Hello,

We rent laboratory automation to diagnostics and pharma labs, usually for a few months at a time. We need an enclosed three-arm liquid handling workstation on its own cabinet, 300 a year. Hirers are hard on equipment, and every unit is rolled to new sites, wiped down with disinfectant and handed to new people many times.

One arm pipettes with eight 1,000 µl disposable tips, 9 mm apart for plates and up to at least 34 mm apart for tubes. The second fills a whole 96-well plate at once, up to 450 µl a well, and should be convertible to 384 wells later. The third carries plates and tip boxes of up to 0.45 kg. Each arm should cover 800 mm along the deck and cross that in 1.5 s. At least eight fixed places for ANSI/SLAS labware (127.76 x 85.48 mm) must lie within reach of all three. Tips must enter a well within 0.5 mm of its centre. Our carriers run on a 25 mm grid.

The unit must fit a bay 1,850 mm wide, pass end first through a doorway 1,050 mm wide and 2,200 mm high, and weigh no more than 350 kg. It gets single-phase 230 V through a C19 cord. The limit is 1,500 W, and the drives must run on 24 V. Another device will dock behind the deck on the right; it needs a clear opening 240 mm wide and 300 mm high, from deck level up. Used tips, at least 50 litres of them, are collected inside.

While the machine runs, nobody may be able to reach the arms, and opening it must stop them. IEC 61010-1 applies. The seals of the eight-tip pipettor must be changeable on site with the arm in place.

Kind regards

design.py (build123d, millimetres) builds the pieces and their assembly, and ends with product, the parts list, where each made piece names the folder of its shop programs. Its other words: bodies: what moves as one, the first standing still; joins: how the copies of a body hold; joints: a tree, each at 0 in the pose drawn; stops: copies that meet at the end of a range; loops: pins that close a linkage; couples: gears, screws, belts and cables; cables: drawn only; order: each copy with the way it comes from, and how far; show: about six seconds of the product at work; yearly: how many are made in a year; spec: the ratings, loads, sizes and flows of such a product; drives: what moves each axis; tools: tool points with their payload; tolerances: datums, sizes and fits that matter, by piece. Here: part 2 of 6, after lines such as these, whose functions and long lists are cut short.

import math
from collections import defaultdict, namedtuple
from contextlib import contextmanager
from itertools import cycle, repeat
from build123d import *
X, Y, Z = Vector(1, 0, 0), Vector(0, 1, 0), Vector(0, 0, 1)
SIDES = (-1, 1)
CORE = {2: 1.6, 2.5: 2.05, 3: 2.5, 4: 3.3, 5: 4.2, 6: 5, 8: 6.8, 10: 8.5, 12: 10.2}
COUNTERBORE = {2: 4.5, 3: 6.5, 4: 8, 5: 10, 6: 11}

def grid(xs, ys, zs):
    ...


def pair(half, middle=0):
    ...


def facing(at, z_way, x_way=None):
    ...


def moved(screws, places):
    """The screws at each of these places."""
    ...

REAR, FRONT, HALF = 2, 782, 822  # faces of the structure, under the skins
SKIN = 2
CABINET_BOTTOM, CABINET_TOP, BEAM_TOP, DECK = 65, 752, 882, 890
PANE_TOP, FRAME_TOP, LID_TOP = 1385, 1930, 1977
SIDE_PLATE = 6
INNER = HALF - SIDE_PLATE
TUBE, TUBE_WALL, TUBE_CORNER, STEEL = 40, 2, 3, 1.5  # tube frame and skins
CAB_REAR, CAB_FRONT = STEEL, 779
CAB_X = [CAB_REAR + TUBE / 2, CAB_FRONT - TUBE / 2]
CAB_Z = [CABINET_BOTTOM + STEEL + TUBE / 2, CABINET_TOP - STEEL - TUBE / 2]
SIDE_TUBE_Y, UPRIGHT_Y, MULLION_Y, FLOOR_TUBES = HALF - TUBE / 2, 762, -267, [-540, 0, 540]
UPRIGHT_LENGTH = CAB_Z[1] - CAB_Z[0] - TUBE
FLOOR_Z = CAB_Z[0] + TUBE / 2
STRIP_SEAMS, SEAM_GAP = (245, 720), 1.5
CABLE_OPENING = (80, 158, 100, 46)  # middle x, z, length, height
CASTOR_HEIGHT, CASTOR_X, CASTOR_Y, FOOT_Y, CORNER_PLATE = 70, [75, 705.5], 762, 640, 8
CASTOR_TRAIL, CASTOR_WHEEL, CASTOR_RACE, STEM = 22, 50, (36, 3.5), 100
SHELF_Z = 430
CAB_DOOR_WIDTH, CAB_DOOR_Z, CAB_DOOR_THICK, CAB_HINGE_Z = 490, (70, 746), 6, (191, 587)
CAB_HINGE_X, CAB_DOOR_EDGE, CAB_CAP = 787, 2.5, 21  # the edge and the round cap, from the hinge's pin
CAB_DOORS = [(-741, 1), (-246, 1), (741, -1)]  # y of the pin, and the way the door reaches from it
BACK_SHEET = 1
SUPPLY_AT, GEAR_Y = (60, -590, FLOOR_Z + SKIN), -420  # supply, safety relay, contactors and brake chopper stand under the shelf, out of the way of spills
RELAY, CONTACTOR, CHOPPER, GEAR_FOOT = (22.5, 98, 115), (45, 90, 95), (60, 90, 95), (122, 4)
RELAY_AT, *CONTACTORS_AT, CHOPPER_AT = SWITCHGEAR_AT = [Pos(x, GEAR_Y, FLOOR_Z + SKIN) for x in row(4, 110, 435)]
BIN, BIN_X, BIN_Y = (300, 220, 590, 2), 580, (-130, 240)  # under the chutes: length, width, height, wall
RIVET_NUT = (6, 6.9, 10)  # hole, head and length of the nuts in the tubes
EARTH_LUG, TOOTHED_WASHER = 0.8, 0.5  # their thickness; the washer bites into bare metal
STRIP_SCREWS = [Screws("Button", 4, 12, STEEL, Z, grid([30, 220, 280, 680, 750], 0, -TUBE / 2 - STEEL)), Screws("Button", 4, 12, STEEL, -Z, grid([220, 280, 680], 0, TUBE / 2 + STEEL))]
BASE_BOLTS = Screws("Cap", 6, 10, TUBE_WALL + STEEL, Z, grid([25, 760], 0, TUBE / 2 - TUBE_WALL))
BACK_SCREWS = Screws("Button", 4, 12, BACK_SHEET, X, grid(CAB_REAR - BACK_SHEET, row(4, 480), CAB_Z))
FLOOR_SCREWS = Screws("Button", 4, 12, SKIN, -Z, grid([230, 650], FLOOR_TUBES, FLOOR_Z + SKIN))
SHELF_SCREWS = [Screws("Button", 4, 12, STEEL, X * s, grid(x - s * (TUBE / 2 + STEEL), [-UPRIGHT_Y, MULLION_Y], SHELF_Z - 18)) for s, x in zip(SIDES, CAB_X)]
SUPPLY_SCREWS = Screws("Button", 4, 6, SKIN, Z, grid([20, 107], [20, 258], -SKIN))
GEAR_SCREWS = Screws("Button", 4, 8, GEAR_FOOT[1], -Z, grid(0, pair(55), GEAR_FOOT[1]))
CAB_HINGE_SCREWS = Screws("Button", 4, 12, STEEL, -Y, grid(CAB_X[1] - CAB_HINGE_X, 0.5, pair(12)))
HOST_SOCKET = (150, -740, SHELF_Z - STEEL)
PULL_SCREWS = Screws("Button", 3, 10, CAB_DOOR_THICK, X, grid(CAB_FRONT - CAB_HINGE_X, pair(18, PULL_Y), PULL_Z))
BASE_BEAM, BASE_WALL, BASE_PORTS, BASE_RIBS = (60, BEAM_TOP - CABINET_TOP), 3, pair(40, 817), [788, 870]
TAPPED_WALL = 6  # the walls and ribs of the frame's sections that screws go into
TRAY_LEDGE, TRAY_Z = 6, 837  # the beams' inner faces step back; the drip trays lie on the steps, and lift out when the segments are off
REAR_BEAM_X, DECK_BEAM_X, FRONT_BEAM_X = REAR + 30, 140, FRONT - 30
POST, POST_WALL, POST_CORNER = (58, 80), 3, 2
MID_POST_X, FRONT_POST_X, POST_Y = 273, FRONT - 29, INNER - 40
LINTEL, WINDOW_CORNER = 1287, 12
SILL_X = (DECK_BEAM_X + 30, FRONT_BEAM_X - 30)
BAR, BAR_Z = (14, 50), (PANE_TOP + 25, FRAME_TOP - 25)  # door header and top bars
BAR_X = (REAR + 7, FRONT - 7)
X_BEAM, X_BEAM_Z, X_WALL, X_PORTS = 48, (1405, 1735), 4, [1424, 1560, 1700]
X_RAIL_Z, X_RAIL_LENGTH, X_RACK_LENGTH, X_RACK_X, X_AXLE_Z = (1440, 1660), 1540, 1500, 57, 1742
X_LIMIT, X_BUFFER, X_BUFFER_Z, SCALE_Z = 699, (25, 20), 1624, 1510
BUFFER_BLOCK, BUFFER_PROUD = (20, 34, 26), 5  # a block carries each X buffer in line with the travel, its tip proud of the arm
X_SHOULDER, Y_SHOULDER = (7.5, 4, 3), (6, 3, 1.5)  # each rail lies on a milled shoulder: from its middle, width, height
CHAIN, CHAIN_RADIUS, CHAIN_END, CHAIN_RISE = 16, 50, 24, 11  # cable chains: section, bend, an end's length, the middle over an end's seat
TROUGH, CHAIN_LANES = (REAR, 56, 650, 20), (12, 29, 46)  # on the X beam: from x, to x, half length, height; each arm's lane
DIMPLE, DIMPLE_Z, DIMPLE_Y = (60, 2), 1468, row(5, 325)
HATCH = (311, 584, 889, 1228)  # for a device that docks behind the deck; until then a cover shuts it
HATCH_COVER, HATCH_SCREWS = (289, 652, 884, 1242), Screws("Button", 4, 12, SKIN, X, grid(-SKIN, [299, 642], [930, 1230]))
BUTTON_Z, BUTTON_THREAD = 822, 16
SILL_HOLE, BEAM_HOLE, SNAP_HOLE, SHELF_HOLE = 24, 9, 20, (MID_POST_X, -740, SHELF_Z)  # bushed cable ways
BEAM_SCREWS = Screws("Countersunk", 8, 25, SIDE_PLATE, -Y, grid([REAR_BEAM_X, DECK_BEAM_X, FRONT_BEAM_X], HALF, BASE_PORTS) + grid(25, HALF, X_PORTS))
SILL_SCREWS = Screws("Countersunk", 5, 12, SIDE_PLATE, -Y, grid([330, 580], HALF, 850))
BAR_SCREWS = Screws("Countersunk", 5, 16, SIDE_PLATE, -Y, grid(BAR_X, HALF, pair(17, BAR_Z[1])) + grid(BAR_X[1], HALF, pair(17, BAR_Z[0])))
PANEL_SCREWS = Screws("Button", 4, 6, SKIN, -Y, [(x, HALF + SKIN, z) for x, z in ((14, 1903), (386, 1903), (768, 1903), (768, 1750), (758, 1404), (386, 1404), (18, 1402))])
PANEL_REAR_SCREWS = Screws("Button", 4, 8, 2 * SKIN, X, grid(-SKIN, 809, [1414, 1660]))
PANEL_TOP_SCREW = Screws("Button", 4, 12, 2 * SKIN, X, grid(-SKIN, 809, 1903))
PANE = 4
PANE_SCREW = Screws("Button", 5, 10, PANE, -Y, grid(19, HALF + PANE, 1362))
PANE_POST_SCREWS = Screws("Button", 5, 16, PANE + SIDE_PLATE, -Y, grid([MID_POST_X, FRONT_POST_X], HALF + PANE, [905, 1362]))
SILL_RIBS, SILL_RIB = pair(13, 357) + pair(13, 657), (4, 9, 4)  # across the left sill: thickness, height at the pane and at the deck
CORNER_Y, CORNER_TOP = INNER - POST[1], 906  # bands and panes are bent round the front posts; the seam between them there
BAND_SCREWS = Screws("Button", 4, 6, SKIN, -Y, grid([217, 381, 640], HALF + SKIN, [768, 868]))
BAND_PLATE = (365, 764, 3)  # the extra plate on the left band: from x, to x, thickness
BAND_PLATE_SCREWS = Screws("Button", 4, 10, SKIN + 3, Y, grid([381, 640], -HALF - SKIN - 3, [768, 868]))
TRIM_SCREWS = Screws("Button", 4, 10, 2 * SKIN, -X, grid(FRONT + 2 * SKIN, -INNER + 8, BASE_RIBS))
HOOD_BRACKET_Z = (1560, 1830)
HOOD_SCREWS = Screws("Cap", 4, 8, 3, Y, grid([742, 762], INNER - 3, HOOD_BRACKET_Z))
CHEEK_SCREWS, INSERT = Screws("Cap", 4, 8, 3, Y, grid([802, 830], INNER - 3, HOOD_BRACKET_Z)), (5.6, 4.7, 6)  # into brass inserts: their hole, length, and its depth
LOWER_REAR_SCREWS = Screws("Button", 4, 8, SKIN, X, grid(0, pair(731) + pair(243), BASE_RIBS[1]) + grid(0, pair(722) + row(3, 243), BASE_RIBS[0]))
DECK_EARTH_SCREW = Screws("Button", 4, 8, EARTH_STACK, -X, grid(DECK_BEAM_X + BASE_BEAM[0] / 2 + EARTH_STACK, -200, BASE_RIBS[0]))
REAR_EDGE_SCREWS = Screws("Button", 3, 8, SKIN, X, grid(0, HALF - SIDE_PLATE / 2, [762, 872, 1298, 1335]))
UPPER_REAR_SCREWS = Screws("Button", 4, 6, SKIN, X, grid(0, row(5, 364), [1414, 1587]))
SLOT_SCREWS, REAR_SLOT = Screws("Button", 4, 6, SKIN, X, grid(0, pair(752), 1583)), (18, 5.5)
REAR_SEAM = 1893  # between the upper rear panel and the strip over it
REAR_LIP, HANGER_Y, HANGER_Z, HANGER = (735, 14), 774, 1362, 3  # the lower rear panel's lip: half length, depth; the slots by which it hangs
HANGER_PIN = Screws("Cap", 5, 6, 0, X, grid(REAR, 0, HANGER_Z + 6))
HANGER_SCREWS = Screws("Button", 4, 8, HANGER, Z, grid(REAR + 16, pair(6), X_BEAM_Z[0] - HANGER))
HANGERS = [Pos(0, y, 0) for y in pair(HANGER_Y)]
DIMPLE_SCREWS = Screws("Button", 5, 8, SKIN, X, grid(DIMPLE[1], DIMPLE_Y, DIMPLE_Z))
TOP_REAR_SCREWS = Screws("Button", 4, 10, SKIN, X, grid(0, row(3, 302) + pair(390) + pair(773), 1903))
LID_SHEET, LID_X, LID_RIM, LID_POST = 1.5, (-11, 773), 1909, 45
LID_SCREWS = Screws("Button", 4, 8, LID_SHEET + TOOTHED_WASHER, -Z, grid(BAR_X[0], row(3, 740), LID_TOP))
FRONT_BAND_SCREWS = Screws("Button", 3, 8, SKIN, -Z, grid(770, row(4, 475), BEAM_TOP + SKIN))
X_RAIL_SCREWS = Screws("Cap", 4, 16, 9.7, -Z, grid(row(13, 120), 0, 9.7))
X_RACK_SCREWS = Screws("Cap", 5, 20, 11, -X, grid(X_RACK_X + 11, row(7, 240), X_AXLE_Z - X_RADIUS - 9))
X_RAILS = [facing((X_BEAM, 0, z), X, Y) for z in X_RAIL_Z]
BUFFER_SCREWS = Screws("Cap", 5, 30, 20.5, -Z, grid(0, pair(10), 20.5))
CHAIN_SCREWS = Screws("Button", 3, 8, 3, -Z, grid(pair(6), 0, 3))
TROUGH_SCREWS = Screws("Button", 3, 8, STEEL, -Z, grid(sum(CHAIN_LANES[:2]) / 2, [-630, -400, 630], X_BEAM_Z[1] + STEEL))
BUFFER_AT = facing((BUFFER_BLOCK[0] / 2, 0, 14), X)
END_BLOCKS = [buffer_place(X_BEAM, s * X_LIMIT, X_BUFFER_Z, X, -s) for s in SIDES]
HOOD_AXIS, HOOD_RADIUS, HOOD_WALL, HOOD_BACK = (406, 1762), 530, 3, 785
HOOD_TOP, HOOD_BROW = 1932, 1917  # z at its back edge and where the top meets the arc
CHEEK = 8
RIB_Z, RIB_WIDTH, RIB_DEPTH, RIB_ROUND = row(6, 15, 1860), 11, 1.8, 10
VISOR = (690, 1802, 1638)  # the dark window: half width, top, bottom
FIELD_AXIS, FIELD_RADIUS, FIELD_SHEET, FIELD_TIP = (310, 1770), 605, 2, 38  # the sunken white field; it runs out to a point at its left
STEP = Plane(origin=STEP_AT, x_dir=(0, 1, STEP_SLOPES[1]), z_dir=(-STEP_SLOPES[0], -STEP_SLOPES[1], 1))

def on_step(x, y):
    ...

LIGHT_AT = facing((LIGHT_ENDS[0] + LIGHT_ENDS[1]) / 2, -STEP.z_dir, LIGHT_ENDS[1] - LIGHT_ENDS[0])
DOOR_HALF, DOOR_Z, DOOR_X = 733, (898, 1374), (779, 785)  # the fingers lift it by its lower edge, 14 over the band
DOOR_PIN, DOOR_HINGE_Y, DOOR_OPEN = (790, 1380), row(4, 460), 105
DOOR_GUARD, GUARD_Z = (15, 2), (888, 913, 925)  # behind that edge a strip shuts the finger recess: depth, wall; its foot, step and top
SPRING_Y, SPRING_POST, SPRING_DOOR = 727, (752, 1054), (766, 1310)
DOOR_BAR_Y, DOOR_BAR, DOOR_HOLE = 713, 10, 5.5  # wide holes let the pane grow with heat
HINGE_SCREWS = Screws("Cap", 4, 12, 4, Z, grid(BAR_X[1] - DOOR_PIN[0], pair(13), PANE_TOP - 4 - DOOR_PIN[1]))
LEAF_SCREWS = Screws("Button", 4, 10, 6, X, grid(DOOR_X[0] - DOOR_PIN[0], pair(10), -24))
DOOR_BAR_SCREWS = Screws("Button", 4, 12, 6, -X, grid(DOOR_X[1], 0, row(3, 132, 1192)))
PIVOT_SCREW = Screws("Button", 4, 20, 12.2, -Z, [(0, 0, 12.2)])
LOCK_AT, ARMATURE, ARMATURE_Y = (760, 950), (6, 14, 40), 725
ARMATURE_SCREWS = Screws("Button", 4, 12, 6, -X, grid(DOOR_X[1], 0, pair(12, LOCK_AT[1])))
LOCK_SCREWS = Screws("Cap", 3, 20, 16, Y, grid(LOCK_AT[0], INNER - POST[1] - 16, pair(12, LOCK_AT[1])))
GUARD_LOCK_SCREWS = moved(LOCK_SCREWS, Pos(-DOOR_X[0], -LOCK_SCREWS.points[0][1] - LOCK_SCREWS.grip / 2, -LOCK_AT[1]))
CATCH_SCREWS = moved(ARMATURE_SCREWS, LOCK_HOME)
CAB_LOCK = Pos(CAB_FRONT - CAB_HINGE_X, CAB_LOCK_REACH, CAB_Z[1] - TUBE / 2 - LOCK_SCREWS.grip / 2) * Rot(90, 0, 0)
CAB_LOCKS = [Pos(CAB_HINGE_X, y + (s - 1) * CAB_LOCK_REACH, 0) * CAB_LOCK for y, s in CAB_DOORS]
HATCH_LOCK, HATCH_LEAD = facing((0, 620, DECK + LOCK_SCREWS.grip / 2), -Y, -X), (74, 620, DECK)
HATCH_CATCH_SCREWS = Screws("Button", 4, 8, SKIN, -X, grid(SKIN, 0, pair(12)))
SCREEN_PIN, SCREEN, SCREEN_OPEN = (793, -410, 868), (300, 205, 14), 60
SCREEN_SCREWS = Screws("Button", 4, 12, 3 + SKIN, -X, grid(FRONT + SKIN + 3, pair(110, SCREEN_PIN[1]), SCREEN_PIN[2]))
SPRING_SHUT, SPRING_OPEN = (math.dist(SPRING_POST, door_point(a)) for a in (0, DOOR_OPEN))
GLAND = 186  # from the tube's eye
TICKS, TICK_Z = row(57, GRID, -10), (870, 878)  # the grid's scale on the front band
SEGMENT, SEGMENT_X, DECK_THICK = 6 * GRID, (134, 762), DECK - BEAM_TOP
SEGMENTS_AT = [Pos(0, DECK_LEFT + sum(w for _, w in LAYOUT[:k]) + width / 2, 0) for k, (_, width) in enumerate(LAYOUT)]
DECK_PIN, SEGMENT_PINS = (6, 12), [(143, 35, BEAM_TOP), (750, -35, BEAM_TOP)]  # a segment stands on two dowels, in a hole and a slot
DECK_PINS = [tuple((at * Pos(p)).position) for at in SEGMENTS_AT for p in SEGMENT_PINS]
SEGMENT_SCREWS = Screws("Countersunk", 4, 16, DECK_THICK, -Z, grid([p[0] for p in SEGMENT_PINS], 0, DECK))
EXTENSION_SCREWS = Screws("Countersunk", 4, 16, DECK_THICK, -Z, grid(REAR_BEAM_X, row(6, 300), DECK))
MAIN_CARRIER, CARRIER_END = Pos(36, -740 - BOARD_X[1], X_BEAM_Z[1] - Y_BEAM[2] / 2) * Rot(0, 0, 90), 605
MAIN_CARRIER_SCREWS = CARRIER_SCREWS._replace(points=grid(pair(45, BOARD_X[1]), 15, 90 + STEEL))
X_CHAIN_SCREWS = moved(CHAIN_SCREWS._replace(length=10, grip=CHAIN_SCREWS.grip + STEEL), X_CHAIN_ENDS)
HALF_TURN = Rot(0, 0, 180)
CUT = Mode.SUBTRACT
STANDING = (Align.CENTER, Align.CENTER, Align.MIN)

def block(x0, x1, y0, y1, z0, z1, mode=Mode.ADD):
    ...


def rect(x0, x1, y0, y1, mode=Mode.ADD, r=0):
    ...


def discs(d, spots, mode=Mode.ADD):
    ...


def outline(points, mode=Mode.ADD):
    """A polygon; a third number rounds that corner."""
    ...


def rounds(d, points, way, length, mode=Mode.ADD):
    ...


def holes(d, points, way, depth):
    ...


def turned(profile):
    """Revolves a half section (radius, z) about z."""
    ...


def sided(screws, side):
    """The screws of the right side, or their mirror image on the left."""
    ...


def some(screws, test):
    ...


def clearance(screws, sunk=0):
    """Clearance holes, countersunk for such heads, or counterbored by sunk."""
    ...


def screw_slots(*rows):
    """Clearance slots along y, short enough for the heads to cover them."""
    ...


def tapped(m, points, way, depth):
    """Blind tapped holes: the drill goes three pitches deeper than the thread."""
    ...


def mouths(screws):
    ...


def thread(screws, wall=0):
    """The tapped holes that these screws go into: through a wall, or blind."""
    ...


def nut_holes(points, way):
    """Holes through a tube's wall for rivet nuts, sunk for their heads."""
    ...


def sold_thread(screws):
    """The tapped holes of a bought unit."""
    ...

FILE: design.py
def folded(plane, line, thick, radius, start, end):
    """Sheet along a centre line with square bends of that inner radius, from start to end along the plane's normal."""
    points = [Vector(*p) for p in line]
    runs = [(b - a).normalized() for a, b in zip(points, points[1:])]
    edges = []
    for side in SIDES:
        edge = []
        for p, a, b in zip(points, [None] + runs, runs + [None]):
            q = p + sum((Z.cross(r) for r in (a, b) if r is not None), Vector()) * (side * thick / 2)
            edge.append((q.X, q.Y) if a is None or b is None else (q.X, q.Y, radius + thick * (a.cross(b).Z * side < 0)))
        edges.append(edge)
    with BuildSketch(plane.offset(start)) as section:
        outline(edges[0] + edges[1][::-1])
    extrude(section.sketch, end - start, dir=plane.z_dir)


def gear(module, teeth, z0, z1):
    """Involute spur teeth of 20 degrees, the first on +x, with a backlash of a tenth of the module."""
    r, angle = module * teeth / 2, math.radians(20)
    base, tip, root = r * math.cos(angle), r + module, r - 1.25 * module
    involute = lambda a: math.tan(a) - a
    half = lambda q: (math.pi / 2 - 0.1) / teeth + involute(angle) - involute(math.acos(min(base / q, 1)))
    foot, edges = max(base, root), []
    flare = half(foot) + 0.1 * module / root * (foot > root)
    for k in range(teeth):
        at = lambda q, a: (q * math.cos(2 * math.pi * k / teeth + a), q * math.sin(2 * math.pi * k / teeth + a))
        for s in SIDES:
            edges.append(Edge.make_three_point_arc(*[at(q, s * half(q)) for q in (foot, (foot + tip) / 2, tip)]))
            if foot > root:
                edges.append(Edge.make_line(at(root, s * flare), at(foot, s * half(foot))))
        edges.append(Edge.make_three_point_arc(at(tip, -half(tip)), at(tip, 0), at(tip, half(tip))))
        edges.append(Edge.make_three_point_arc(at(root, flare), at(root, math.pi / teeth), at(root, 2 * math.pi / teeth - flare)))
    extrude(Pos(0, 0, z0) * Face(Wire(edges)), z1 - z0, dir=Z)


def rack_gaps(module, plane, count, width):
    """Cuts a rack's gaps. The plane's origin is on the pitch line in the first gap; x runs along the rack and y out of it."""
    slope, points = math.tan(math.radians(20)), []
    for k in range(count):
        for s, h in ((-1, 1.02), (-1, -1.25), (1, -1.25), (1, 1.02)):
            points.append((module * (k * math.pi + s * (math.pi / 4 + h * slope)), module * h))
    points += [(points[-1][0], 2 * module), (points[0][0], 2 * module)]
    extrude(plane * Face(Wire.make_polygon(points)), width / 2, both=True, mode=CUT)


def box_section(width, height, wall, r=0):
    rect(*pair(width / 2), *pair(height / 2), r=r)
    rect(*pair(width / 2 - wall), *pair(height / 2 - wall), CUT, max(r - wall, 0))


def ports(m, spots, x0, x1, web):
    """Screw ports of an extrusion, each in a web across the hollow."""
    for x, y in spots:
        rect(x0, x1, y - web / 2, y + web / 2)
    discs(CORE[m] + 2 * web + 1, spots)
    discs(CORE[m], spots, CUT)


# ================================================================ cabinet
def steel_tube(plane, length):
    with BuildSketch(plane) as section:
        box_section(TUBE, TUBE, TUBE_WALL, TUBE_CORNER)
    extrude(section.sketch, length / 2, both=True)


def side_tube(top):
    with BuildPart() as tube:
        steel_tube(Plane.YZ.offset((CAB_REAR + CAB_FRONT) / 2), CAB_FRONT - CAB_REAR)
        nut_holes(mouths(STRIP_SCREWS[top]), STRIP_SCREWS[top].way)
        if top:
            clearance(BASE_BOLTS)
            holes(COUNTERBORE[BASE_BOLTS.m], BASE_BOLTS.points, -Z, TUBE)  # the bolts' way in
    return tube.part


def make_lower_side_tube():
    return side_tube(False)


def make_upper_side_tube():
    return side_tube(True)


def make_long_tube():
    with BuildPart() as tube:
        steel_tube(Plane.XZ, 2 * (HALF - TUBE))
        nut_holes(grid(-TUBE / 2, sorted({p[1] for p in BACK_SCREWS.points}), 0), X)
        thread(moved(GUARD_LOCK_SCREWS, [HALF_TURN * Pos(-CAB_X[1], 0, -CAB_Z[1]) * at for at in CAB_LOCKS]), TUBE_WALL)  # used at the front, over the doors
    return tube.part


def make_floor_tube():
    with BuildPart() as tube:
        steel_tube(Plane.YZ.offset(sum(CAB_X) / 2), CAB_X[1] - CAB_X[0] - TUBE)
        nut_holes(grid(sorted({p[0] for p in FLOOR_SCREWS.points}), 0, TUBE / 2), -Z)
    return tube.part


def make_upright():
    """Drilled for hinges on both flanks and for the shelf, so that one upright serves every place."""
    with BuildPart() as tube:
        steel_tube(Plane.XY.offset(sum(CAB_Z) / 2), UPRIGHT_LENGTH)
        for s in SIDES:
            nut_holes(grid(0, s * TUBE / 2, [z + p[2] for z in CAB_HINGE_Z for p in CAB_HINGE_SCREWS.points]), Y * -s)
        nut_holes(grid(-TUBE / 2, 0, SHELF_SCREWS[0].points[0][2]), X)
    return tube.part


def make_rivet_nut():
    """As it goes in."""
    hole, head, length = RIVET_NUT
    with BuildPart() as nut:
        turned([(2.35, 0), (head / 2, 0), (hole / 2, (hole - head) / 2), (hole / 2, 0.4 - length), (hole / 2 - 0.4, -length), (2, -length), (2, 4.5 - length), (2.35, 4.5 - length)])
    return nut.part


def make_earth_lug():
    with BuildPart() as lug:
        with BuildSketch():
            Circle(4.25)
            rect(0, 8, -1.7, 1.7)
            Circle(2.15, mode=CUT)
        extrude(amount=EARTH_LUG)
        rounds(4, [(7, 0, 2.1)], X, 10)
    return lug.part


def make_toothed_washer():
    return ring(8, 4.3, TOOTHED_WASHER)


def make_host_socket():
    with BuildPart() as socket:
        turned([(0, -22), (BUTTON_THREAD / 2, -22), (BUTTON_THREAD / 2, 0), (11, 0), (11, 3), (0, 3)])
        block(-4.2, 4.2, -1.3, 1.3, -3, 3, CUT)  # USB type C
    return socket.part


def make_corner_plate():
    reach, edge = CASTOR_X[0] - CAB_REAR - TUBE, HALF - TUBE - CASTOR_Y
    with BuildPart() as plate:
        with BuildSketch():
            outline([(-reach, edge), (-reach, FOOT_Y - CASTOR_Y - 30), (25, FOOT_Y - CASTOR_Y - 30, 10), (70, -20, 10), (70, edge)])
        extrude(amount=CORNER_PLATE)
        holes(13, grid(0, [0, FOOT_Y - CASTOR_Y], 0), Z, CORNER_PLATE)
    return plate.part


def strip_flanges(x0, x1):
    """A cabinet side skin, folded in under and over the frame. It is drawn for the right side."""
    low, high, y = CABINET_BOTTOM + STEEL / 2, CABINET_TOP - STEEL / 2, HALF + STEEL / 2
    folded(Plane.YZ, [(HALF - 32, low), (y, low), (y, high), (HALF - 32, high)], STEEL, STEEL, x0, x1)


def cabinet_strip(side, x0, x1, opening=False, corner=False):
    with BuildPart() as strip:
        strip_flanges(x0, x1)
        if corner:
            y = HALF + STEEL / 2
            folded(Plane.XY, [(x1 - 10, y), (FRONT + 1.25, y), (FRONT + 1.25, -CAB_DOORS[0][0] + 5)], STEEL, STEEL, CABINET_BOTTOM + 3.5, CABINET_TOP - 3.5)
        if opening:
            with BuildSketch(Plane.XZ.offset(-HALF)):
                with Locations(CABLE_OPENING[:2]):
                    RectangleRounded(*CABLE_OPENING[2:], 8)
            extrude(amount=-5, mode=CUT)
        for screws, z in zip([*STRIP_SCREWS, BASE_BOLTS], [*CAB_Z, CAB_Z[1]]):
            screws = some(moved(screws, Pos(0, SIDE_TUBE_Y, z)), lambda x, y, z: x0 < x < x1)
            if screws.points:
                clearance(screws)
        if side < 0:
            mirror(about=Plane.XZ, mode=Mode.REPLACE)
    return strip.part


def make_left_rear_strip():
    return cabinet_strip(-1, 0, STRIP_SEAMS[0] - SEAM_GAP / 2, opening=True)


def make_right_rear_strip():
    return cabinet_strip(1, 0, STRIP_SEAMS[0] - SEAM_GAP / 2, opening=True)


def make_left_middle_strip():
    return cabinet_strip(-1, STRIP_SEAMS[0] + SEAM_GAP / 2, STRIP_SEAMS[1] - SEAM_GAP / 2)


def make_right_middle_strip():
    return cabinet_strip(1, STRIP_SEAMS[0] + SEAM_GAP / 2, STRIP_SEAMS[1] - SEAM_GAP / 2)


def make_left_corner_strip():
    return cabinet_strip(-1, STRIP_SEAMS[1] + SEAM_GAP / 2, CAB_FRONT - 4, corner=True)


def make_right_corner_strip():
    return cabinet_strip(1, STRIP_SEAMS[1] + SEAM_GAP / 2, CAB_FRONT - 4, corner=True)


def make_cabinet_back():
    with BuildPart() as back:
        block(CAB_REAR - BACK_SHEET, CAB_REAR, -HALF + 1, HALF - 1, CABINET_BOTTOM + 2, CABINET_TOP - 2)
        screw_slots(BACK_SCREWS)
    return back.part


def make_cabinet_floor():
    with BuildPart() as floor:
        with BuildSketch(Plane.XY.offset(FLOOR_Z)):
            rect(CAB_REAR + TUBE + 2, CAB_FRONT - TUBE - 2, -600, 600, r=5)
        extrude(amount=SKIN)
        screw_slots(FLOOR_SCREWS)
        clearance(moved(SUPPLY_SCREWS, Pos(SUPPLY_AT)))
        thread(moved(GEAR_SCREWS, SWITCHGEAR_AT), SKIN)
    return floor.part


def make_shelf():
    x0, x1, z = CAB_REAR + TUBE + STEEL / 2, CAB_FRONT - TUBE - STEEL / 2, SHELF_Z - STEEL / 2
    with BuildPart() as shelf:
        folded(Plane.XZ, [(x0, z - 30), (x0, z), (x1, z), (x1, z - 30)], STEEL, STEEL, -MULLION_Y - 15, UPRIGHT_Y + 15)
        for screws in SHELF_SCREWS:
            clearance(screws)
        holes(SNAP_HOLE, [SHELF_HOLE], -Z, STEEL)
        holes(BUTTON_THREAD + 0.5, [HOST_SOCKET], Z, STEEL)
    return shelf.part


def make_cabinet_door():
    """Its origin is on the hinges' pin."""
    x = CAB_FRONT - CAB_HINGE_X
    with BuildPart() as door:
        with BuildSketch(Plane.YZ.offset(x)):
            rect(CAB_DOOR_EDGE, CAB_DOOR_EDGE + CAB_DOOR_WIDTH, *CAB_DOOR_Z, r=2)
        extrude(amount=CAB_DOOR_THICK)
        holes(8.5, grid(x, CAB_CAP, CAB_HINGE_Z), X, CAB_DOOR_THICK)
        clearance(PULL_SCREWS)
        clearance(moved(CATCH_SCREWS, CAB_LOCK))
    return door.part


def make_door_pull():
    x, (y0, y1), z = CAB_FRONT - CAB_HINGE_X + CAB_DOOR_THICK, [p[1] for p in PULL_SCREWS.points], PULL_SCREWS.points[0][2]
    with BuildPart() as pull:
        with BuildSketch(Plane.XZ.offset(-y1 - 10)):
            outline([(x, z - 6), (x + 6, z - 6), (x + 6, z + 20), (x + 4, z + 20), (x + 4, z + 6), (x, z + 6)])
        extrude(amount=y1 - y0 + 20)
        thread(PULL_SCREWS, 6)
    return pull.part


def make_cabinet_hinge_leaf():
    """The fixed leaf, with the pin and a nose that stops the door at a right angle."""
    with BuildPart() as leaf:
        block(-38, -4, -1, 0.5, -20, 20)
        for s in SIDES:
            block(-5, 0, -1, 0.5, s * 10, s * 20)
            block(0, 8, -2, 2, s * 10, s * 20)
            rounds(4, [(0, 0, s * 10)], Z * s, 10)
        rounds(2.4, [(0, 0, -10)], Z, 20)
        clearance(CAB_HINGE_SCREWS)
    return leaf.part


def make_cabinet_hinge_arm():
    x = CAB_FRONT - CAB_HINGE_X
    with BuildPart() as arm:
        rounds(4, [(0, 0, -9.9)], Z, 19.8)
        block(x - 2, 0, 0.8, CAB_DOOR_EDGE - 0.5, -9.9, 9.9)
        block(x - 2, x, 0.8, CAB_CAP + 12, -9.9, 9.9)
        rounds(16, [(x, CAB_CAP, 0)], -X, 7)
        holes(2.5, [(0, 0, -10)], Z, 20)
        holes(8, [(x, CAB_CAP, 0)], -X, 7)
    return arm.part


def make_hinge_cap():
    with BuildPart() as cap:
        turned([(0, -12), (4, -12), (4, 0), (15, 0), (15, 2.5, 1.5), (0, 3.5)])
    return cap.part


def make_castor_stem():
    """The stem, the upper race, and the king pin whose head holds the fork."""
    d, high = CASTOR_RACE
    with BuildPart() as stem:
        turned([(0, -11.5), (9, -11.5), (9, -9.1), (6, -9.1), (6, -high), (d / 2, -high), (d / 2, 0), (6, 0), (6, STEM), (0, STEM)])
    return stem.part


def make_castor_fork():
    axle, (d, high) = CASTOR_WHEEL / 2 - CASTOR_HEIGHT, CASTOR_RACE
    with BuildPart() as fork:
        with BuildSketch(Plane.XZ):
            outline([(-17, -2 * high), (17, -2 * high), (CASTOR_TRAIL + 9, axle - 7, 6), (CASTOR_TRAIL - 7, axle - 7, 5), (-17, -16)])
        extrude(amount=13, both=True)
        block(-20, 40, -11, 11, -9, -60, CUT)
        rounds(d, [(0, 0, -high)], -Z, high)
        holes(12.1, [(0, 0, 0)], -Z, 10)
        rounds(6, [(CASTOR_TRAIL, -15, axle)], Y, 30)
    return fork.part


def make_castor_wheel():
    with BuildPart() as wheel:
        turned([(3.05, -10.8), (8, -10.8), (8, -9), (CASTOR_WHEEL / 2, -9, 4), (CASTOR_WHEEL / 2, 9, 4), (8, 9), (8, 10.8), (3.05, 10.8)])
    return wheel.part


def make_levelling_foot():
    with BuildPart() as foot:
        turned([(0, 0), (32, 0), (32, 9, 3), (12, 22), (9, 30), (6, 30), (6, 130), (0, 130)])
    return foot.part


def hexagon_nut(m, across, high):
    with BuildPart() as nut:
        with BuildSketch():
            RegularPolygon(across / 2, 6, major_radius=False)
            Circle(m / 2, mode=CUT)
        extrude(amount=high)
    return nut.part


def hexagon_spacer(length, stud):
    """M4, male and female."""
    with BuildPart() as post:
        with BuildSketch():
            RegularPolygon(3.5, 6, major_radius=False)
        extrude(amount=length)
        rounds(4, [(0, 0, 0)], -Z, stud)
        holes(4, [(0, 0, length)], -Z, 8)
    return post.part


def make_lock_nut():
    return hexagon_nut(12, 18, 10.8)


def make_chain_nut():
    return hexagon_nut(3, 5.5, 2.4)


def make_power_supply():
    with BuildPart() as supply:
        block(0, 127, 0, 278, 0, 83)
        block(15, 47, 0, 14, 20, 44, CUT)  # IEC 60320 C20 inlet
        holes(60, [(88, 0, 42)], Y, 3)
        block(30, 97, 278, 292, 10, 30)
        sold_thread(SUPPLY_SCREWS)
    return supply.part


def switchgear(size):
    with BuildPart() as case:
        Box(*size, align=STANDING)
        Box(size[0], *GEAR_FOOT, align=STANDING)
        clearance(GEAR_SCREWS)
    return case.part


def make_safety_relay():
    return switchgear(RELAY)


def make_contactor():
    return switchgear(CONTACTOR)


def make_brake_chopper():
    return switchgear(CHOPPER)


def make_waste_bin():
    length, width, height, wall = BIN
    with BuildPart() as tub:
        with BuildSketch(Plane.XY.offset(height)):
            RectangleRounded(length, width, 40)
        extrude(amount=-height, taper=1.5)
        with BuildSketch(Plane.XY.offset(height)):
            RectangleRounded(length - 2 * wall, width - 2 * wall, 40 - wall)
        extrude(amount=wall - height, taper=1.5, mode=CUT)
    return tub.part

# ================================================================ frame
def side_frame(side):
    with BuildPart() as plate:
        with BuildSketch(Plane.XZ.offset(-INNER)):
            rect(REAR, FRONT, CABINET_TOP, FRAME_TOP)
            rect(MID_POST_X + POST[0] / 2, FRONT_POST_X - POST[0] / 2, BEAM_TOP, LINTEL, CUT, WINDOW_CORNER)
            rect(-20, MID_POST_X - POST[0] / 2, BEAM_TOP, LINTEL, CUT, 6)
            rect(FRONT - PANE, FRONT + 20, 0, PANE_TOP + 1, CUT)  # room for the bends of band and pane
            for x0, x1 in ((90, 375), (425, 710)):  # lightening windows
                rect(x0, x1, 1450, 1870, CUT, 30)
        extrude(amount=-SIDE_PLATE)
        for screws in (BEAM_SCREWS, SILL_SCREWS, PANE_POST_SCREWS, BAR_SCREWS):
            clearance(screws)
        for screws in (PANEL_SCREWS, PANE_SCREW, BAND_SCREWS, HOOD_SCREWS):
            thread(screws, SIDE_PLATE)
        thread(REAR_EDGE_SCREWS)
        if side < 0:
            mirror(about=Plane.XZ, mode=Mode.REPLACE)
    return plate.part


def make_left_side_frame():
    return side_frame(-1)


def make_right_side_frame():
    return side_frame(1)


def base_beam(x):
    (width, height), middle, inward = BASE_BEAM, CABINET_TOP + BASE_BEAM[1] / 2, 1 if x < FRONT / 2 else -1
    back, face, upper = (x + inward * v for v in (-width / 2, width / 2, width / 2 - TRAY_LEDGE))
    with BuildSketch(Plane.XZ) as section:
        outline([(back, CABINET_TOP, 3), (face, CABINET_TOP, 3), (face, TRAY_Z), (upper, TRAY_Z), (upper, BEAM_TOP, 3), (back, BEAM_TOP, 3)])
        rect(back + inward * BASE_WALL, upper - inward * BASE_WALL, *pair(height / 2 - TAPPED_WALL, middle), CUT)
        rect(x, face - inward * BASE_WALL, CABINET_TOP + TAPPED_WALL, TRAY_Z - BASE_WALL, CUT)
        for z, port, side in zip(BASE_RIBS, BASE_PORTS, (face, upper)):
            rect(back, back + inward * TAPPED_WALL, *pair(6, z))
            rect(side, side - inward * TAPPED_WALL, *pair(6, z))
            ports(8, [(x, port)], back, side, BASE_WALL)
    extrude(section.sketch, INNER, both=True)
    on_it = lambda a, b, c: abs(a - x) < width / 2 and c < DECK + 1
    for side in SIDES:
        thread(some(sided(BEAM_SCREWS, side), on_it))
    for screws in (moved(SEGMENT_SCREWS, SEGMENTS_AT), EXTENSION_SCREWS, FRONT_BAND_SCREWS, moved(BASE_BOLTS, [Pos(0, y, CAB_Z[1]) for y in pair(SIDE_TUBE_Y)])):
        if some(screws, on_it).points:
            thread(some(screws, on_it), TAPPED_WALL)
    if pins := [p for p in DECK_PINS if on_it(*p)]:
        holes(DECK_PIN[0], pins, -Z, TAPPED_WALL)


def make_rear_beam():
    with BuildPart() as beam:
        base_beam(REAR_BEAM_X)
        thread(LOWER_REAR_SCREWS, TAPPED_WALL)
    return beam.part


def make_deck_beam():
    with BuildPart() as beam:
        base_beam(DECK_BEAM_X)
        thread(DECK_EARTH_SCREW, TAPPED_WALL)
    return beam.part


def make_front_beam():
    with BuildPart() as beam:
        base_beam(FRONT_BEAM_X)
        thread(SCREEN_SCREWS, TAPPED_WALL)
        thread(TRIM_SCREWS, TAPPED_WALL)
        holes(24, [(FRONT, 0, BUTTON_Z)], -X, BASE_WALL)
        holes(BEAM_HOLE, [(FRONT, SCREEN_PIN[1], BUTTON_Z)], -X, BASE_BEAM[0])
        holes(SNAP_HOLE, [(FRONT - BASE_BEAM[0], 0, BUTTON_Z)], X, BASE_WALL)
    return beam.part


def make_x_beam():
    low, high = X_BEAM_Z
    with BuildPart() as beam:
        with BuildSketch(Plane.XZ):
            rect(REAR, X_BEAM, low, high)
            rect(REAR + X_WALL, X_BEAM - X_WALL, low + X_WALL, high - X_WALL, CUT)
            rect(REAR, REAR + X_WALL + DIMPLE[1], *pair(40, DIMPLE_Z))
            rect(REAR, REAR + TAPPED_WALL + DIMPLE[1], *pair(7, DIMPLE_Z))
            rect(REAR, REAR + DIMPLE[1], *pair(36, DIMPLE_Z), CUT)
            for z in X_RAIL_Z:
                rect(X_BEAM - 2 * X_WALL, X_BEAM, *pair(9, z))
                rect(X_BEAM, X_BEAM + X_SHOULDER[2], z - X_SHOULDER[0], z - X_SHOULDER[0] - X_SHOULDER[1])
            rect(X_BEAM - 2 * X_WALL, X_BEAM, *pair(16, X_BUFFER_Z))
            rect(X_BEAM, X_BEAM + 3, high - 10, high)
            rect(X_BEAM, X_RACK_X, *pair(7, X_RACK_SCREWS.points[0][2]))
            ports(8, [(25, z) for z in X_PORTS], REAR, X_BEAM, X_WALL)
        extrude(amount=INNER, both=True)
        for side in SIDES:
            thread(some(sided(BEAM_SCREWS, side), lambda x, y, z: z > low))
            thread(sided(PANEL_REAR_SCREWS, side), X_WALL)
        thread(moved(X_RAIL_SCREWS, X_RAILS), 2 * X_WALL)
        thread(X_RACK_SCREWS, X_RACK_X - X_BEAM + X_WALL)
        for screws in (UPPER_REAR_SCREWS, SLOT_SCREWS, moved(HANGER_SCREWS, HANGERS), moved(MAIN_CARRIER_SCREWS, MAIN_CARRIER), TROUGH_SCREWS):
            thread(screws, X_WALL)
        thread(X_CHAIN_SCREWS)
        thread(DIMPLE_SCREWS, TAPPED_WALL)
        thread(moved(BUFFER_SCREWS, END_BLOCKS), 2 * X_WALL)
    return beam.part


def make_buffer_block():
    with BuildPart() as holder:
        Box(*BUFFER_BLOCK, align=STANDING)
        clearance(BUFFER_SCREWS, BUFFER_BLOCK[2])
        holes(6, [BUFFER_AT.position], -X, BUFFER_BLOCK[0])
    return holder.part


def make_chain_trough():
    (x0, x1, half, high), z = TROUGH, X_BEAM_Z[1]
    with BuildPart() as trough:
        folded(Plane.XZ, [(x0 + STEEL / 2, z + high), (x0 + STEEL / 2, z + STEEL / 2), (x1 - STEEL / 2, z + STEEL / 2), (x1 - STEEL / 2, z + high)], STEEL, STEEL, -half, half)
        screw_slots(TROUGH_SCREWS)
        clearance(X_CHAIN_SCREWS)
    return trough.part


def make_chain_end():
    """The end link of a cable chain, which runs along x."""
    with BuildPart() as end:
        with BuildSketch(Plane.YZ):
            rect(*pair(CHAIN / 2 - 1), 0, CHAIN_RISE + CHAIN / 2)
            rect(*pair(CHAIN / 2 - 2.5), CHAIN_SCREWS.grip, 2 * CHAIN, CUT)
        extrude(amount=CHAIN_END / 2, both=True)
        clearance(CHAIN_SCREWS)
    return end.part


def post_section():
    """The posts and the sills are cut from one extrusion."""
    rect(*pair(POST[0] / 2), *pair(POST[1] / 2), r=POST_CORNER)
    rect(*pair(POST[0] / 2 - POST_WALL), *pair(POST[1] / 2 - TAPPED_WALL), CUT)


def post():
    """Its origin is on the floor under its middle; the side frame is toward +y."""
    with BuildSketch(Plane.XY.offset(BEAM_TOP)) as section:
        post_section()
    extrude(section.sketch, PANE_TOP - BEAM_TOP)
    thread(moved(some(PANE_POST_SCREWS, lambda x, y, z: x == MID_POST_X), Pos(-MID_POST_X, -POST_Y, 0)), TAPPED_WALL)


def make_mid_post():
    with BuildPart() as tube:
        post()
    return tube.part


def front_post(side):
    with BuildPart() as tube:
        post()
        holes(PIVOT_SCREW.m, [(SPRING_POST[0] - FRONT_POST_X, -POST[1] / 2, SPRING_POST[1])], Y, TAPPED_WALL)
        thread(moved(LOCK_SCREWS, Pos(-FRONT_POST_X, -POST_Y, 0)), TAPPED_WALL)
        holes(7, [(LOCK_AT[0] - FRONT_POST_X, -POST[1] / 2, LOCK_AT[1])], Y, TAPPED_WALL)  # cable way
        if side < 0:
            mirror(about=Plane.XZ, mode=Mode.REPLACE)
    return tube.part


def make_left_front_post():
    return front_post(-1)


def make_right_front_post():
    return front_post(1)


def make_sill():
    """Tapped on both flanks, for either side. The 24 V line climbs through it into the post."""
    with BuildPart() as tube:
        with BuildSketch(Plane((SILL_X[0], 0, BEAM_TOP - POST[0] / 2), Z, X)):
            post_section()
        extrude(amount=SILL_X[1] - SILL_X[0])
        holes(5, [(x, POST[1] / 2, z) for x, y, z in SILL_SCREWS.points], -Y, POST[1])
        holes(SILL_HOLE, [(MID_POST_X, 0, BEAM_TOP)], -Z, POST[0])
    return tube.part


def make_sill_rib():
    (thick, outer, inner), half = SILL_RIB, POST[1] / 2 - POST_CORNER
    with BuildPart() as rib:
        with BuildSketch(Plane.YZ):
            outline([(-half, 0), (half, 0), (half, inner, 2), (-half, outer, 2)])
        extrude(amount=thick / 2, both=True)
    return rib.part


def cable_bush(d, length):
    r = d / 2
    with BuildPart() as bush:
        turned([(r - 1, -length), (r - 0.3, -length), (r + 0.02, 1 - length), (r + 0.02, 0), (r + 2, 0), (r + 2, 1.5), (r - 1, 1.5, 0.8)])
    return bush.part


def make_sill_bush():
    return cable_bush(SILL_HOLE, POST[0])


def make_short_bush():
    return cable_bush(SNAP_HOLE, 8)


def make_beam_bush():
    return cable_bush(BEAM_HOLE, BASE_BEAM[0] - 0.5)


def cross_bar():
    Box(BAR[0], 2 * INNER, BAR[1])
    for side in SIDES:
        thread(moved(some(sided(BAR_SCREWS, side), lambda x, y, z: x == BAR_X[0]), Pos(-BAR_X[0], 0, -BAR_Z[1])))


def make_top_bar():
    with BuildPart() as bar:
        cross_bar()
        for screws in (TOP_REAR_SCREWS, PANEL_TOP_SCREW, sided(PANEL_TOP_SCREW, -1)):
            thread(moved(screws, Pos(-BAR_X[0], 0, -BAR_Z[1])), BAR[0])
        tapped(4, [(0, y, BAR[1] / 2) for x, y, z in LID_SCREWS.points], -Z, 9.5)
    return bar.part


def make_door_header():
    with BuildPart() as bar:
        cross_bar()
        thread(moved(HINGE_SCREWS, [Pos(DOOR_PIN[0] - BAR_X[1], y, DOOR_PIN[1] - BAR_Z[0]) for y in DOOR_HINGE_Y]))
    return bar.part


# ================================================================ skins
def upper_side_panel(side):
    y = HALF + SKIN / 2
    with BuildPart() as panel:
        folded(Plane.XY, [(-SKIN / 2, 801), (-SKIN / 2, y), (FRONT + SKIN, y)], SKIN, SKIN, PANE_TOP + 2, FRAME_TOP + 1)
        for screws in (PANEL_SCREWS, PANEL_REAR_SCREWS, PANEL_TOP_SCREW):
            clearance(screws)
        if side < 0:
            mirror(about=Plane.XZ, mode=Mode.REPLACE)
    return panel.part


def make_left_upper_panel():
    return upper_side_panel(-1)


def make_right_upper_panel():
    return upper_side_panel(1)


def round_the_corner(thick, z0, z1, rear):
    """A skin along the right side, bent round the front post."""
    x, y = FRONT + thick / 2, HALF + thick / 2
    folded(Plane.XY, [(rear, y), (x, y), (x, CORNER_Y)], thick, thick, z0, z1)


def side_pane(side):
    with BuildPart() as pane:
        round_the_corner(PANE, BEAM_TOP, PANE_TOP, REAR + 1)
        with BuildSketch(Plane.XZ):
            rect(FRONT - 3 * PANE, FRONT + 20, 0, CORNER_TOP + 1, r=PANE)
        extrude(amount=-HALF - PANE, mode=CUT)
        clearance(PANE_SCREW)
        clearance(PANE_POST_SCREWS)
        if side < 0:
            mirror(about=Plane.XZ, mode=Mode.REPLACE)
    return pane.part


def make_left_side_pane():
    return side_pane(-1)


def make_right_side_pane():
    return side_pane(1)


def side_band(side):
    with BuildPart() as band:
        round_the_corner(SKIN, CABINET_TOP + 1, BEAM_TOP - 1, REAR)
        with BuildSketch(Plane.YZ.offset(FRONT)):
            rect(CORNER_Y, HALF - 2 * SKIN, BUTTON_Z, CORNER_TOP, r=2)
        extrude(amount=SKIN)
        clearance(BAND_SCREWS)
        if side < 0:
            mirror(about=Plane.XZ, mode=Mode.REPLACE)
            clearance(TRIM_SCREWS)
    return band.part


def make_left_side_band():
    return side_band(-1)


def make_right_side_band():
    return side_band(1)


def make_band_plate():
    with BuildPart() as plate:
        with BuildSketch(Plane.XZ.offset(HALF + SKIN)):
            rect(*BAND_PLATE[:2], CABINET_TOP, BEAM_TOP - 1, r=2)
        extrude(amount=BAND_PLATE[2])
        clearance(BAND_PLATE_SCREWS)
    return plate.part


def make_corner_trim():
    x, y = FRONT + 1.5 * SKIN, -HALF - PANE - SKIN / 2
    with BuildPart() as trim:
        folded(Plane.XY, [(BAND_PLATE[1] + 2, y), (x, y), (x, y + 26)], SKIN, SKIN, 676, CORNER_TOP)
        clearance(TRIM_SCREWS)
    return trim.part


def make_front_band():
    half = INNER - POST[1] - 1
    with BuildPart() as band:
        folded(Plane.XZ, [(FRONT + SKIN / 2, CABINET_TOP + 1), (FRONT + SKIN / 2, BEAM_TOP + SKIN / 2), (SEGMENT_X[1] + 1, BEAM_TOP + SKIN / 2)], SKIN, SKIN, -half, half)
        screw_slots(FRONT_BAND_SCREWS)
        clearance(SCREEN_SCREWS)
        holes(BUTTON_THREAD + 0.5, [(FRONT, 0, BUTTON_Z)], X, SKIN)
        holes(9, [(FRONT, SCREEN_PIN[1], BUTTON_Z)], X, SKIN)  # cable way
        with Locations(*grid(FRONT + SKIN, TICKS, sum(TICK_Z) / 2)):
            Box(0.6, 0.2, TICK_Z[1] - TICK_Z[0], mode=CUT)
    return band.part


def make_lower_rear_panel():
    (half, depth), top = REAR_LIP, PANE_TOP + 1
    with BuildPart() as panel:
        with BuildSketch(Plane.YZ):
            rect(-HALF - PANE, HALF + PANE, CABINET_TOP + 1, top, r=3)
            rect(*HATCH, CUT, 3)
            rect(*pair(22, HATCH_LOCK.position.Y), *pair(9, HATCH_LOCK.position.Z), CUT, 3)  # the way of the cover's armature
            rect(*pair(half + SKIN), top - 3 * SKIN, top, CUT)
            with Locations(*[(y, HANGER_Z) for y in pair(HANGER_Y)]):
                SlotOverall(26, 10, rotation=90, mode=CUT)
            discs(3, [(y, 905) for y in pair(819)], CUT)
        extrude(amount=SKIN)
        folded(Plane.XZ, [(SKIN / 2, top - 4 * SKIN), (SKIN / 2, top - SKIN / 2), (depth, top - SKIN / 2)], SKIN, SKIN, -half, half)
        screw_slots(LOWER_REAR_SCREWS, REAR_EDGE_SCREWS, sided(REAR_EDGE_SCREWS, -1))
        nut_holes(mouths(HATCH_SCREWS), X)
    return panel.part


def make_hatch_cover():
    with BuildPart() as cover:
        with BuildSketch(Plane.YZ.offset(-SKIN)):
            rect(*HATCH_COVER, r=3)
        extrude(amount=SKIN)
        clearance(HATCH_SCREWS)
        clearance(moved(HATCH_CATCH_SCREWS, HATCH_LOCK))
    return cover.part


def make_panel_hanger():
    """Carries the screw's head that stands in the lower rear panel's slot.."""
    x, z = REAR + HANGER / 2, X_BEAM_Z[0] - HANGER / 2
    with BuildPart() as hanger:
        folded(Plane.XZ, [(x, HANGER_Z - 6), (x, z), (REAR + 26, z)], HANGER, HANGER, -13, 13)
        clearance(HANGER_SCREWS)
        thread(HANGER_PIN, HANGER)
    return hanger.part


def make_upper_rear_panel():
    r, depth = DIMPLE[0] / 2, DIMPLE[1]
    with BuildPart() as panel:
        block(0, SKIN, -HALF + 3, HALF - 3, PANE_TOP + 2, REAR_SEAM)
        for x, mode in ((SKIN, Mode.ADD), (0, CUT)):
            with Locations(*[facing((x, y, DIMPLE_Z), X) for y in DIMPLE_Y]):
                Cone(r, r - depth, depth, align=STANDING, mode=mode)
        with BuildSketch(Plane.YZ):
            with Locations(*[p[1:] for p in SLOT_SCREWS.points]):
                SlotOverall(*REAR_SLOT, rotation=90)
        extrude(amount=SKIN, mode=CUT)
        screw_slots(UPPER_REAR_SCREWS, DIMPLE_SCREWS, PANEL_REAR_SCREWS, sided(PANEL_REAR_SCREWS, -1))
    return panel.part


def make_rear_top_strip():
    with BuildPart() as strip:
        block(0, SKIN, -HALF + 3, HALF - 3, REAR_SEAM + SEAM_GAP, FRAME_TOP)
        screw_slots(TOP_REAR_SCREWS, PANEL_TOP_SCREW, sided(PANEL_TOP_SCREW, -1))
    return strip.part


def make_lid():
    t, y, z = LID_SHEET, HALF + SKIN + 0.5 + LID_SHEET / 2, LID_TOP - LID_SHEET / 2
    (rear, front), x0, x1 = LID_X, LID_X[0] + 6, LID_X[1] - 6
    with BuildPart() as lid:
        folded(Plane.YZ, [(-y, LID_RIM), (-y, z), (y, z), (y, LID_RIM)], t, 2 * t, x0, x1)
        folded(Plane.XZ, [(rear + t / 2, LID_RIM + 6), (rear + t / 2, z), (front - t / 2, z), (front - t / 2, FRAME_TOP)], t, 2 * t, -HALF + 2, HALF - 2)
        with BuildSketch(Plane.XZ):
            for x, s in ((x0, 1), (x1, -1)):
                outline([(x, LID_RIM), (x + s * 15, LID_RIM), (x, LID_RIM + 15)])
        extrude(amount=y + t, both=True, mode=CUT)
        screw_slots(LID_SCREWS)
    return lid.part


def make_lid_post():
    return hexagon_spacer(LID_POST, 8)


# ================================================================ curved cover
def on_arc(z, radius=HOOD_RADIUS):
    """The point of the cover's arc that lies at height z, moved along its radius."""
    angle = math.asin((z - HOOD_AXIS[1]) / HOOD_RADIUS)
    return HOOD_AXIS[0] + radius * math.cos(angle), HOOD_AXIS[1] + radius * math.sin(angle)


def hood_profile(inset=0.0):
    """The cover's section, solid, with its ribs; inset gives the section inside a wall."""
    r, back = HOOD_RADIUS - inset, HOOD_BACK - 30
    rise = (HOOD_TOP - HOOD_BROW) / (on_arc(HOOD_BROW)[0] - HOOD_BACK)
    with BuildSketch(Plane.XZ) as profile:
        discs(2 * r, [HOOD_AXIS])
        outline([(back, 1300), (1000, 1300), *[(x, HOOD_TOP - inset - rise * (x - HOOD_BACK)) for x in (1000, back)]], Mode.INTERSECT)
        fillet(profile.vertices().sort_by(Axis.X)[-1], 9 - inset)
        for z in RIB_Z:
            outline([on_arc(z - RIB_WIDTH, r + RIB_DEPTH), on_arc(z, r - RIB_DEPTH), on_arc(z + RIB_WIDTH, r + RIB_DEPTH)], CUT)
        ribs = lambda low, high: profile.vertices().filter_by(lambda v: RIB_Z[0] - RIB_WIDTH < v.Y < RIB_Z[-1] + RIB_WIDTH / 2 + 1 and low < math.dist((v.X, v.Y), HOOD_AXIS) - r < high)
        fillet(ribs(-0.01, 0.01), RIB_ROUND - inset)
        fillet(ribs(-RIB_DEPTH - 0.01, -RIB_DEPTH + 0.01), RIB_ROUND + inset)
    return profile.sketch


def sunken_field(inset, half):
    """What the field's recess takes from the cover: all that is under the sweep and outside the field's arc."""
    with BuildPart() as recess:
        block(HOOD_BACK - 40, 1000, -400, half + 10, 1290, HOOD_AXIS[1])
        holes(2 * (FIELD_RADIUS - inset), [(FIELD_AXIS[0], -500, FIELD_AXIS[1])], Y, 1500)
        split(bisect_by=STEP.offset(inset), keep=Keep.BOTTOM)
    return recess.part


def hood_form(inset, half):
    """The cover as a solid, from y = -half to half."""
    with BuildPart() as form:
        extrude(hood_profile(inset), half, both=True)
        add(sunken_field(inset, half), mode=CUT)
        sweep = form.edges().filter_by(GeomType.ELLIPSE)
        fillet(sweep.filter_by(lambda e: abs(math.dist(((e @ 0.5).X, (e @ 0.5).Z), HOOD_AXIS) - HOOD_RADIUS + inset) < 0.01), 12 - inset)
    return form.part


def visor(margin):
    half, top, bottom = VISOR
    radius = (half ** 2 + (top - bottom) ** 2) / (2 * (top - bottom))
    with BuildSketch(Plane.YZ.offset(HOOD_BACK)) as shape:
        discs(2 * (radius + margin), [(0, bottom + radius)])
        rect(-1000, 1000, 1500, top + margin, Mode.INTERSECT)
        fillet(shape.vertices().filter_by(lambda v: v.Y > top), 4) if margin else fillet(shape.vertices().filter_by(lambda v: v.Y > top - 1), 3.5)
    return shape.sketch


def make_hood():
    outside, inside, window = hood_form(0, INNER - 0.1), hood_form(HOOD_WALL, INNER + 5), visor(0)
    with BuildPart() as hood:
        add(outside)
        add(inside, mode=CUT)
        split(bisect_by=Plane.YZ.offset(HOOD_BACK))
        extrude(window, 200, mode=CUT)
        holes(4.5, [LIGHT_AT.position], STEP.z_dir, HOOD_WALL)  # cable way
    return hood.part


def rolled(axis, radius, y0, y1, cutter):
    """What the cutter holds of a cylinder's face about y."""
    with BuildPart() as drum:
        add(Solid.make_cylinder(radius, y1 - y0, Plane((axis[0], y0, axis[1]), -X, Y)))
    return (drum.faces().filter_by(GeomType.CYLINDER)[0] & cutter).faces()[0]


def make_visor():
    face = rolled(HOOD_AXIS, HOOD_RADIUS - HOOD_WALL, -INNER, INNER, extrude(visor(8), 200))
    with BuildPart() as pane:
        thicken(face, -SKIN)
    return pane.part


def make_hood_field():
    with BuildPart() as room:
        block(HOOD_BACK, 1000, FIELD_TIP, INNER, 1300, HOOD_AXIS[1])
        split(bisect_by=STEP.offset(-0.3), keep=Keep.BOTTOM)
    face = rolled(FIELD_AXIS, FIELD_RADIUS, 0, HALF, room.part)
    with BuildPart() as field:
        thicken(face, FIELD_SHEET)
    return field.part


def cheek(side):
    """Its outline is the cover's at that end."""
    with BuildPart() as plate:
        extrude(hood_profile(), CHEEK / 2, both=True)
        if side > 0:
            with BuildSketch(Plane.XZ):
                outline([(HOOD_BACK, 1300), (1000, 1300), *[(x, on_step(x, INNER).Z) for x in (1000, HOOD_BACK)]])
                discs(2 * (FIELD_RADIUS + FIELD_SHEET), [FIELD_AXIS], CUT)
            extrude(amount=CHEEK, both=True, mode=CUT)
        split(bisect_by=Plane.YZ.offset(HOOD_BACK))
        holes(INSERT[0], [(x, -side * CHEEK / 2, z) for x, y, z in CHEEK_SCREWS.points], Y * side, INSERT[2])
    return plate.part


def make_left_cheek():
    return cheek(-1)


def make_right_cheek():
    return cheek(1)


def make_hood_bracket():
    with BuildPart() as bracket:
        with BuildSketch(Plane.XZ.offset(-INNER)):
            rect(730, 845, -30, 30, r=6)
        extrude(amount=3)
        for screws in (HOOD_SCREWS, CHEEK_SCREWS):
            clearance(moved(some(screws, lambda x, y, z: z == HOOD_BRACKET_Z[0]), Pos(0, 0, -HOOD_BRACKET_Z[0])))
    return bracket.part


def make_cheek_insert():
    return ring(INSERT[0] + 0.06, CHEEK_SCREWS.m, INSERT[1])


def make_status_light():
    with BuildPart() as light:
        with BuildSketch():
            SlotOverall(200, 10)
        extrude(amount=2)
    return light.part


def make_power_button():
    with BuildPart() as button:
        turned([(0, -24), (BUTTON_THREAD / 2, -24), (BUTTON_THREAD / 2, 0), (28, 0), (28, 3, 1.5), (24, 3), (23, 2), (22, 3), (0, 4.5)])
    return button.part


def make_button_nut():
    return ring(21, BUTTON_THREAD, 5)


# ================================================================ door and screen
def make_door():
    with BuildPart() as door:
        with BuildSketch(Plane.YZ.offset(DOOR_X[0])):
            rect(-DOOR_HALF, DOOR_HALF, *DOOR_Z, r=4)
        extrude(amount=DOOR_X[1] - DOOR_X[0])
        for screws in (moved(LEAF_SCREWS, [Pos(DOOR_PIN[0], y, DOOR_PIN[1]) for y in DOOR_HINGE_Y]), moved(DOOR_BAR_SCREWS, [Pos(0, y, 0) for y in pair(DOOR_BAR_Y)]),
                       moved(ARMATURE_SCREWS, [Pos(0, y, 0) for y in pair(ARMATURE_Y)])):
            holes(DOOR_HOLE, screws.points, screws.way, screws.grip)
    return door.part


def make_door_guard():
    """Bonded along the door. It ends 4 over the band, so that no finger reaches the deck while the door is shut."""
    x, (depth, wall), (foot, shelf, top) = DOOR_X[0], DOOR_GUARD, GUARD_Z
    with BuildPart() as guard:
        with BuildSketch(Plane.XZ):
            outline([(x, top), (x - wall, top), (x - wall, shelf + wall, 1), (x - depth, shelf + wall, wall + 1), (x - depth, foot), (x - depth + wall, foot), (x - depth + wall, shelf, 1), (x, shelf)])
        extrude(amount=DOOR_HALF, both=True)
    return guard.part

def make_door_bar():
    x, (eye_x, eye_z) = DOOR_X[0], SPRING_POST
    with BuildPart() as bar:
        with BuildSketch(Plane.XZ):
            outline([(x, 1345), (x - 20, 1345, 8), (x - 20, 1295, 12), (x - 12, 1275, 12), (x - 12, eye_z + 60, 30), (eye_x - 9, eye_z + 10, 8), (eye_x - 9, eye_z - 12, 8), (x, eye_z - 12)])
        extrude(amount=DOOR_BAR / 2, both=True)
        thread(DOOR_BAR_SCREWS)
        holes(PIVOT_SCREW.m, [(SPRING_DOOR[0], -DOOR_BAR / 2, SPRING_DOOR[1])], Y, DOOR_BAR)
        holes(9, [(eye_x, -DOOR_BAR / 2, eye_z)], Y, DOOR_BAR)  # the way to the post's pivot
    return bar.part


def make_door_hinge_leaf():
    x, y, z = HINGE_SCREWS.points[0]
    with BuildPart() as leaf:
        block(x - 7, -5, -22.5, 22.5, z, z + 4)
        for s in SIDES:
            block(-5, 0, s * 12, s * 22.5, z, z + 3.5)
            rounds(9, [(0, s * 12, 0)], Y * s, 10.5)
        rounds(4, [(0, -12, 0)], Y, 24)
        clearance(HINGE_SCREWS)
    return leaf.part


def make_door_hinge_flap():
    x = DOOR_X[1] - DOOR_PIN[0]
    with BuildPart() as flap:
        block(x, x + 5, -22.5, 22.5, -31, -7)
        block(x + 1, x + 5, -11.9, 11.9, -7, 0)
        rounds(9, [(0, -11.9, 0)], Y, 23.8)
        holes(4.1, [(0, -12, 0)], Y, 24)
        sold_thread(LEAF_SCREWS)
    return flap.part


def spring_eye(x):
    rounds(12, [(x, 0, -3)], Z, 6)
    holes(6.1, [(x, 0, -3)], Z, 6)


def make_gas_spring_tube():
    with BuildPart() as tube:
        rounds(15, [(16, 0, 0)], X, 180)
        block(3, 16, -4.8, 4.8, -3, 3)
        holes(12.1, [(GLAND, 0, 0)], -X, 166)
        holes(6.1, [(GLAND, 0, 0)], X, 10)
        spring_eye(0)
    return tube.part


def make_gas_spring_rod():
    """As it stands with the door shut. With the door open its piston lies against the tube's gland."""
    piston = GLAND - (SPRING_OPEN - SPRING_SHUT)
    with BuildPart() as piston_rod:
        rounds(12, [(piston, 0, 0)], -X, 8)
        rounds(6, [(piston, 0, 0)], X, SPRING_SHUT - 16 - piston)
        rounds(10.8, [(SPRING_SHUT - 16, 0, 0)], X, 3)
        block(SPRING_SHUT - 13, SPRING_SHUT - 3, -4.8, 4.8, -3, 3)
        spring_eye(SPRING_SHUT)
    return piston_rod.part


def make_spring_pivot():
    """A screw clamps it; the gas spring's eye turns on the journal, between the collar and the screw's head."""
    with BuildPart() as pivot:
        turned([(2.1, 0), (6, 0), (6, 5.9), (3, 5.9), (3, PIVOT_SCREW.grip), (2.1, PIVOT_SCREW.grip)])
    return pivot.part


def make_lock_armature():
    thick, width, height = ARMATURE
    with BuildPart() as armature:
        block(DOOR_X[0] - thick, DOOR_X[0], *pair(width / 2), *pair(height / 2, LOCK_AT[1]))
        thread(ARMATURE_SCREWS, thick)
    return armature.part


def make_door_lock():
    x, y, z = LOCK_SCREWS.points[0]
    with BuildPart() as lock:
        block(748, DOOR_X[0] - ARMATURE[0], 0, LOCK_SCREWS.grip, z - 8, z + 32)
        clearance(moved(LOCK_SCREWS, Pos(0, -y, 0)))
    return lock.part


def make_screen_hinge():
    """The fixed half of the screen's torque hinge; its nose stops the screen when it is up."""
    x = FRONT + SKIN - SCREEN_PIN[0]
    with BuildPart() as hinge:
        block(x, x + 3, -118, 118, -32, 6)
        block(x + 3, -1, -40, 40, -32, -26)
        for s in SIDES:
            block(x, 0, s * 70, s * 102, -6, 6)
            rounds(12, [(0, s * 70, 0)], Y * s, 32)
        rounds(6, [(0, -70, 0)], Y, 140)
        with Locations(Rot(0, -SCREEN_OPEN, 0)):
            block(5, 8, -80, 80, -8.5, -3.8)
            for s in SIDES:
                block(3, 8, s * 70, s * 80, -8.5, 0)
        clearance(moved(SCREEN_SCREWS._replace(grip=3), Pos(-Vector(SCREEN_PIN))))
    return hinge.part


def make_touchscreen():
    width, height, thick = SCREEN
    with BuildPart() as screen:
        with BuildSketch(Plane.YZ.offset(-1)):
            rect(-width / 2, width / 2, -height - 9, -9, r=8)
        extrude(amount=thick)
        block(thick - 2, thick, -width / 2 + 22, width / 2 - 22, -height + 9, -27, CUT)
        block(-1, 5, -69.9, 69.9, -10, 0)
        rounds(12, [(0, -69.9, 0)], Y, 139.8)
        holes(6.1, [(0, -70, 0)], Y, 140)
    return screen.part
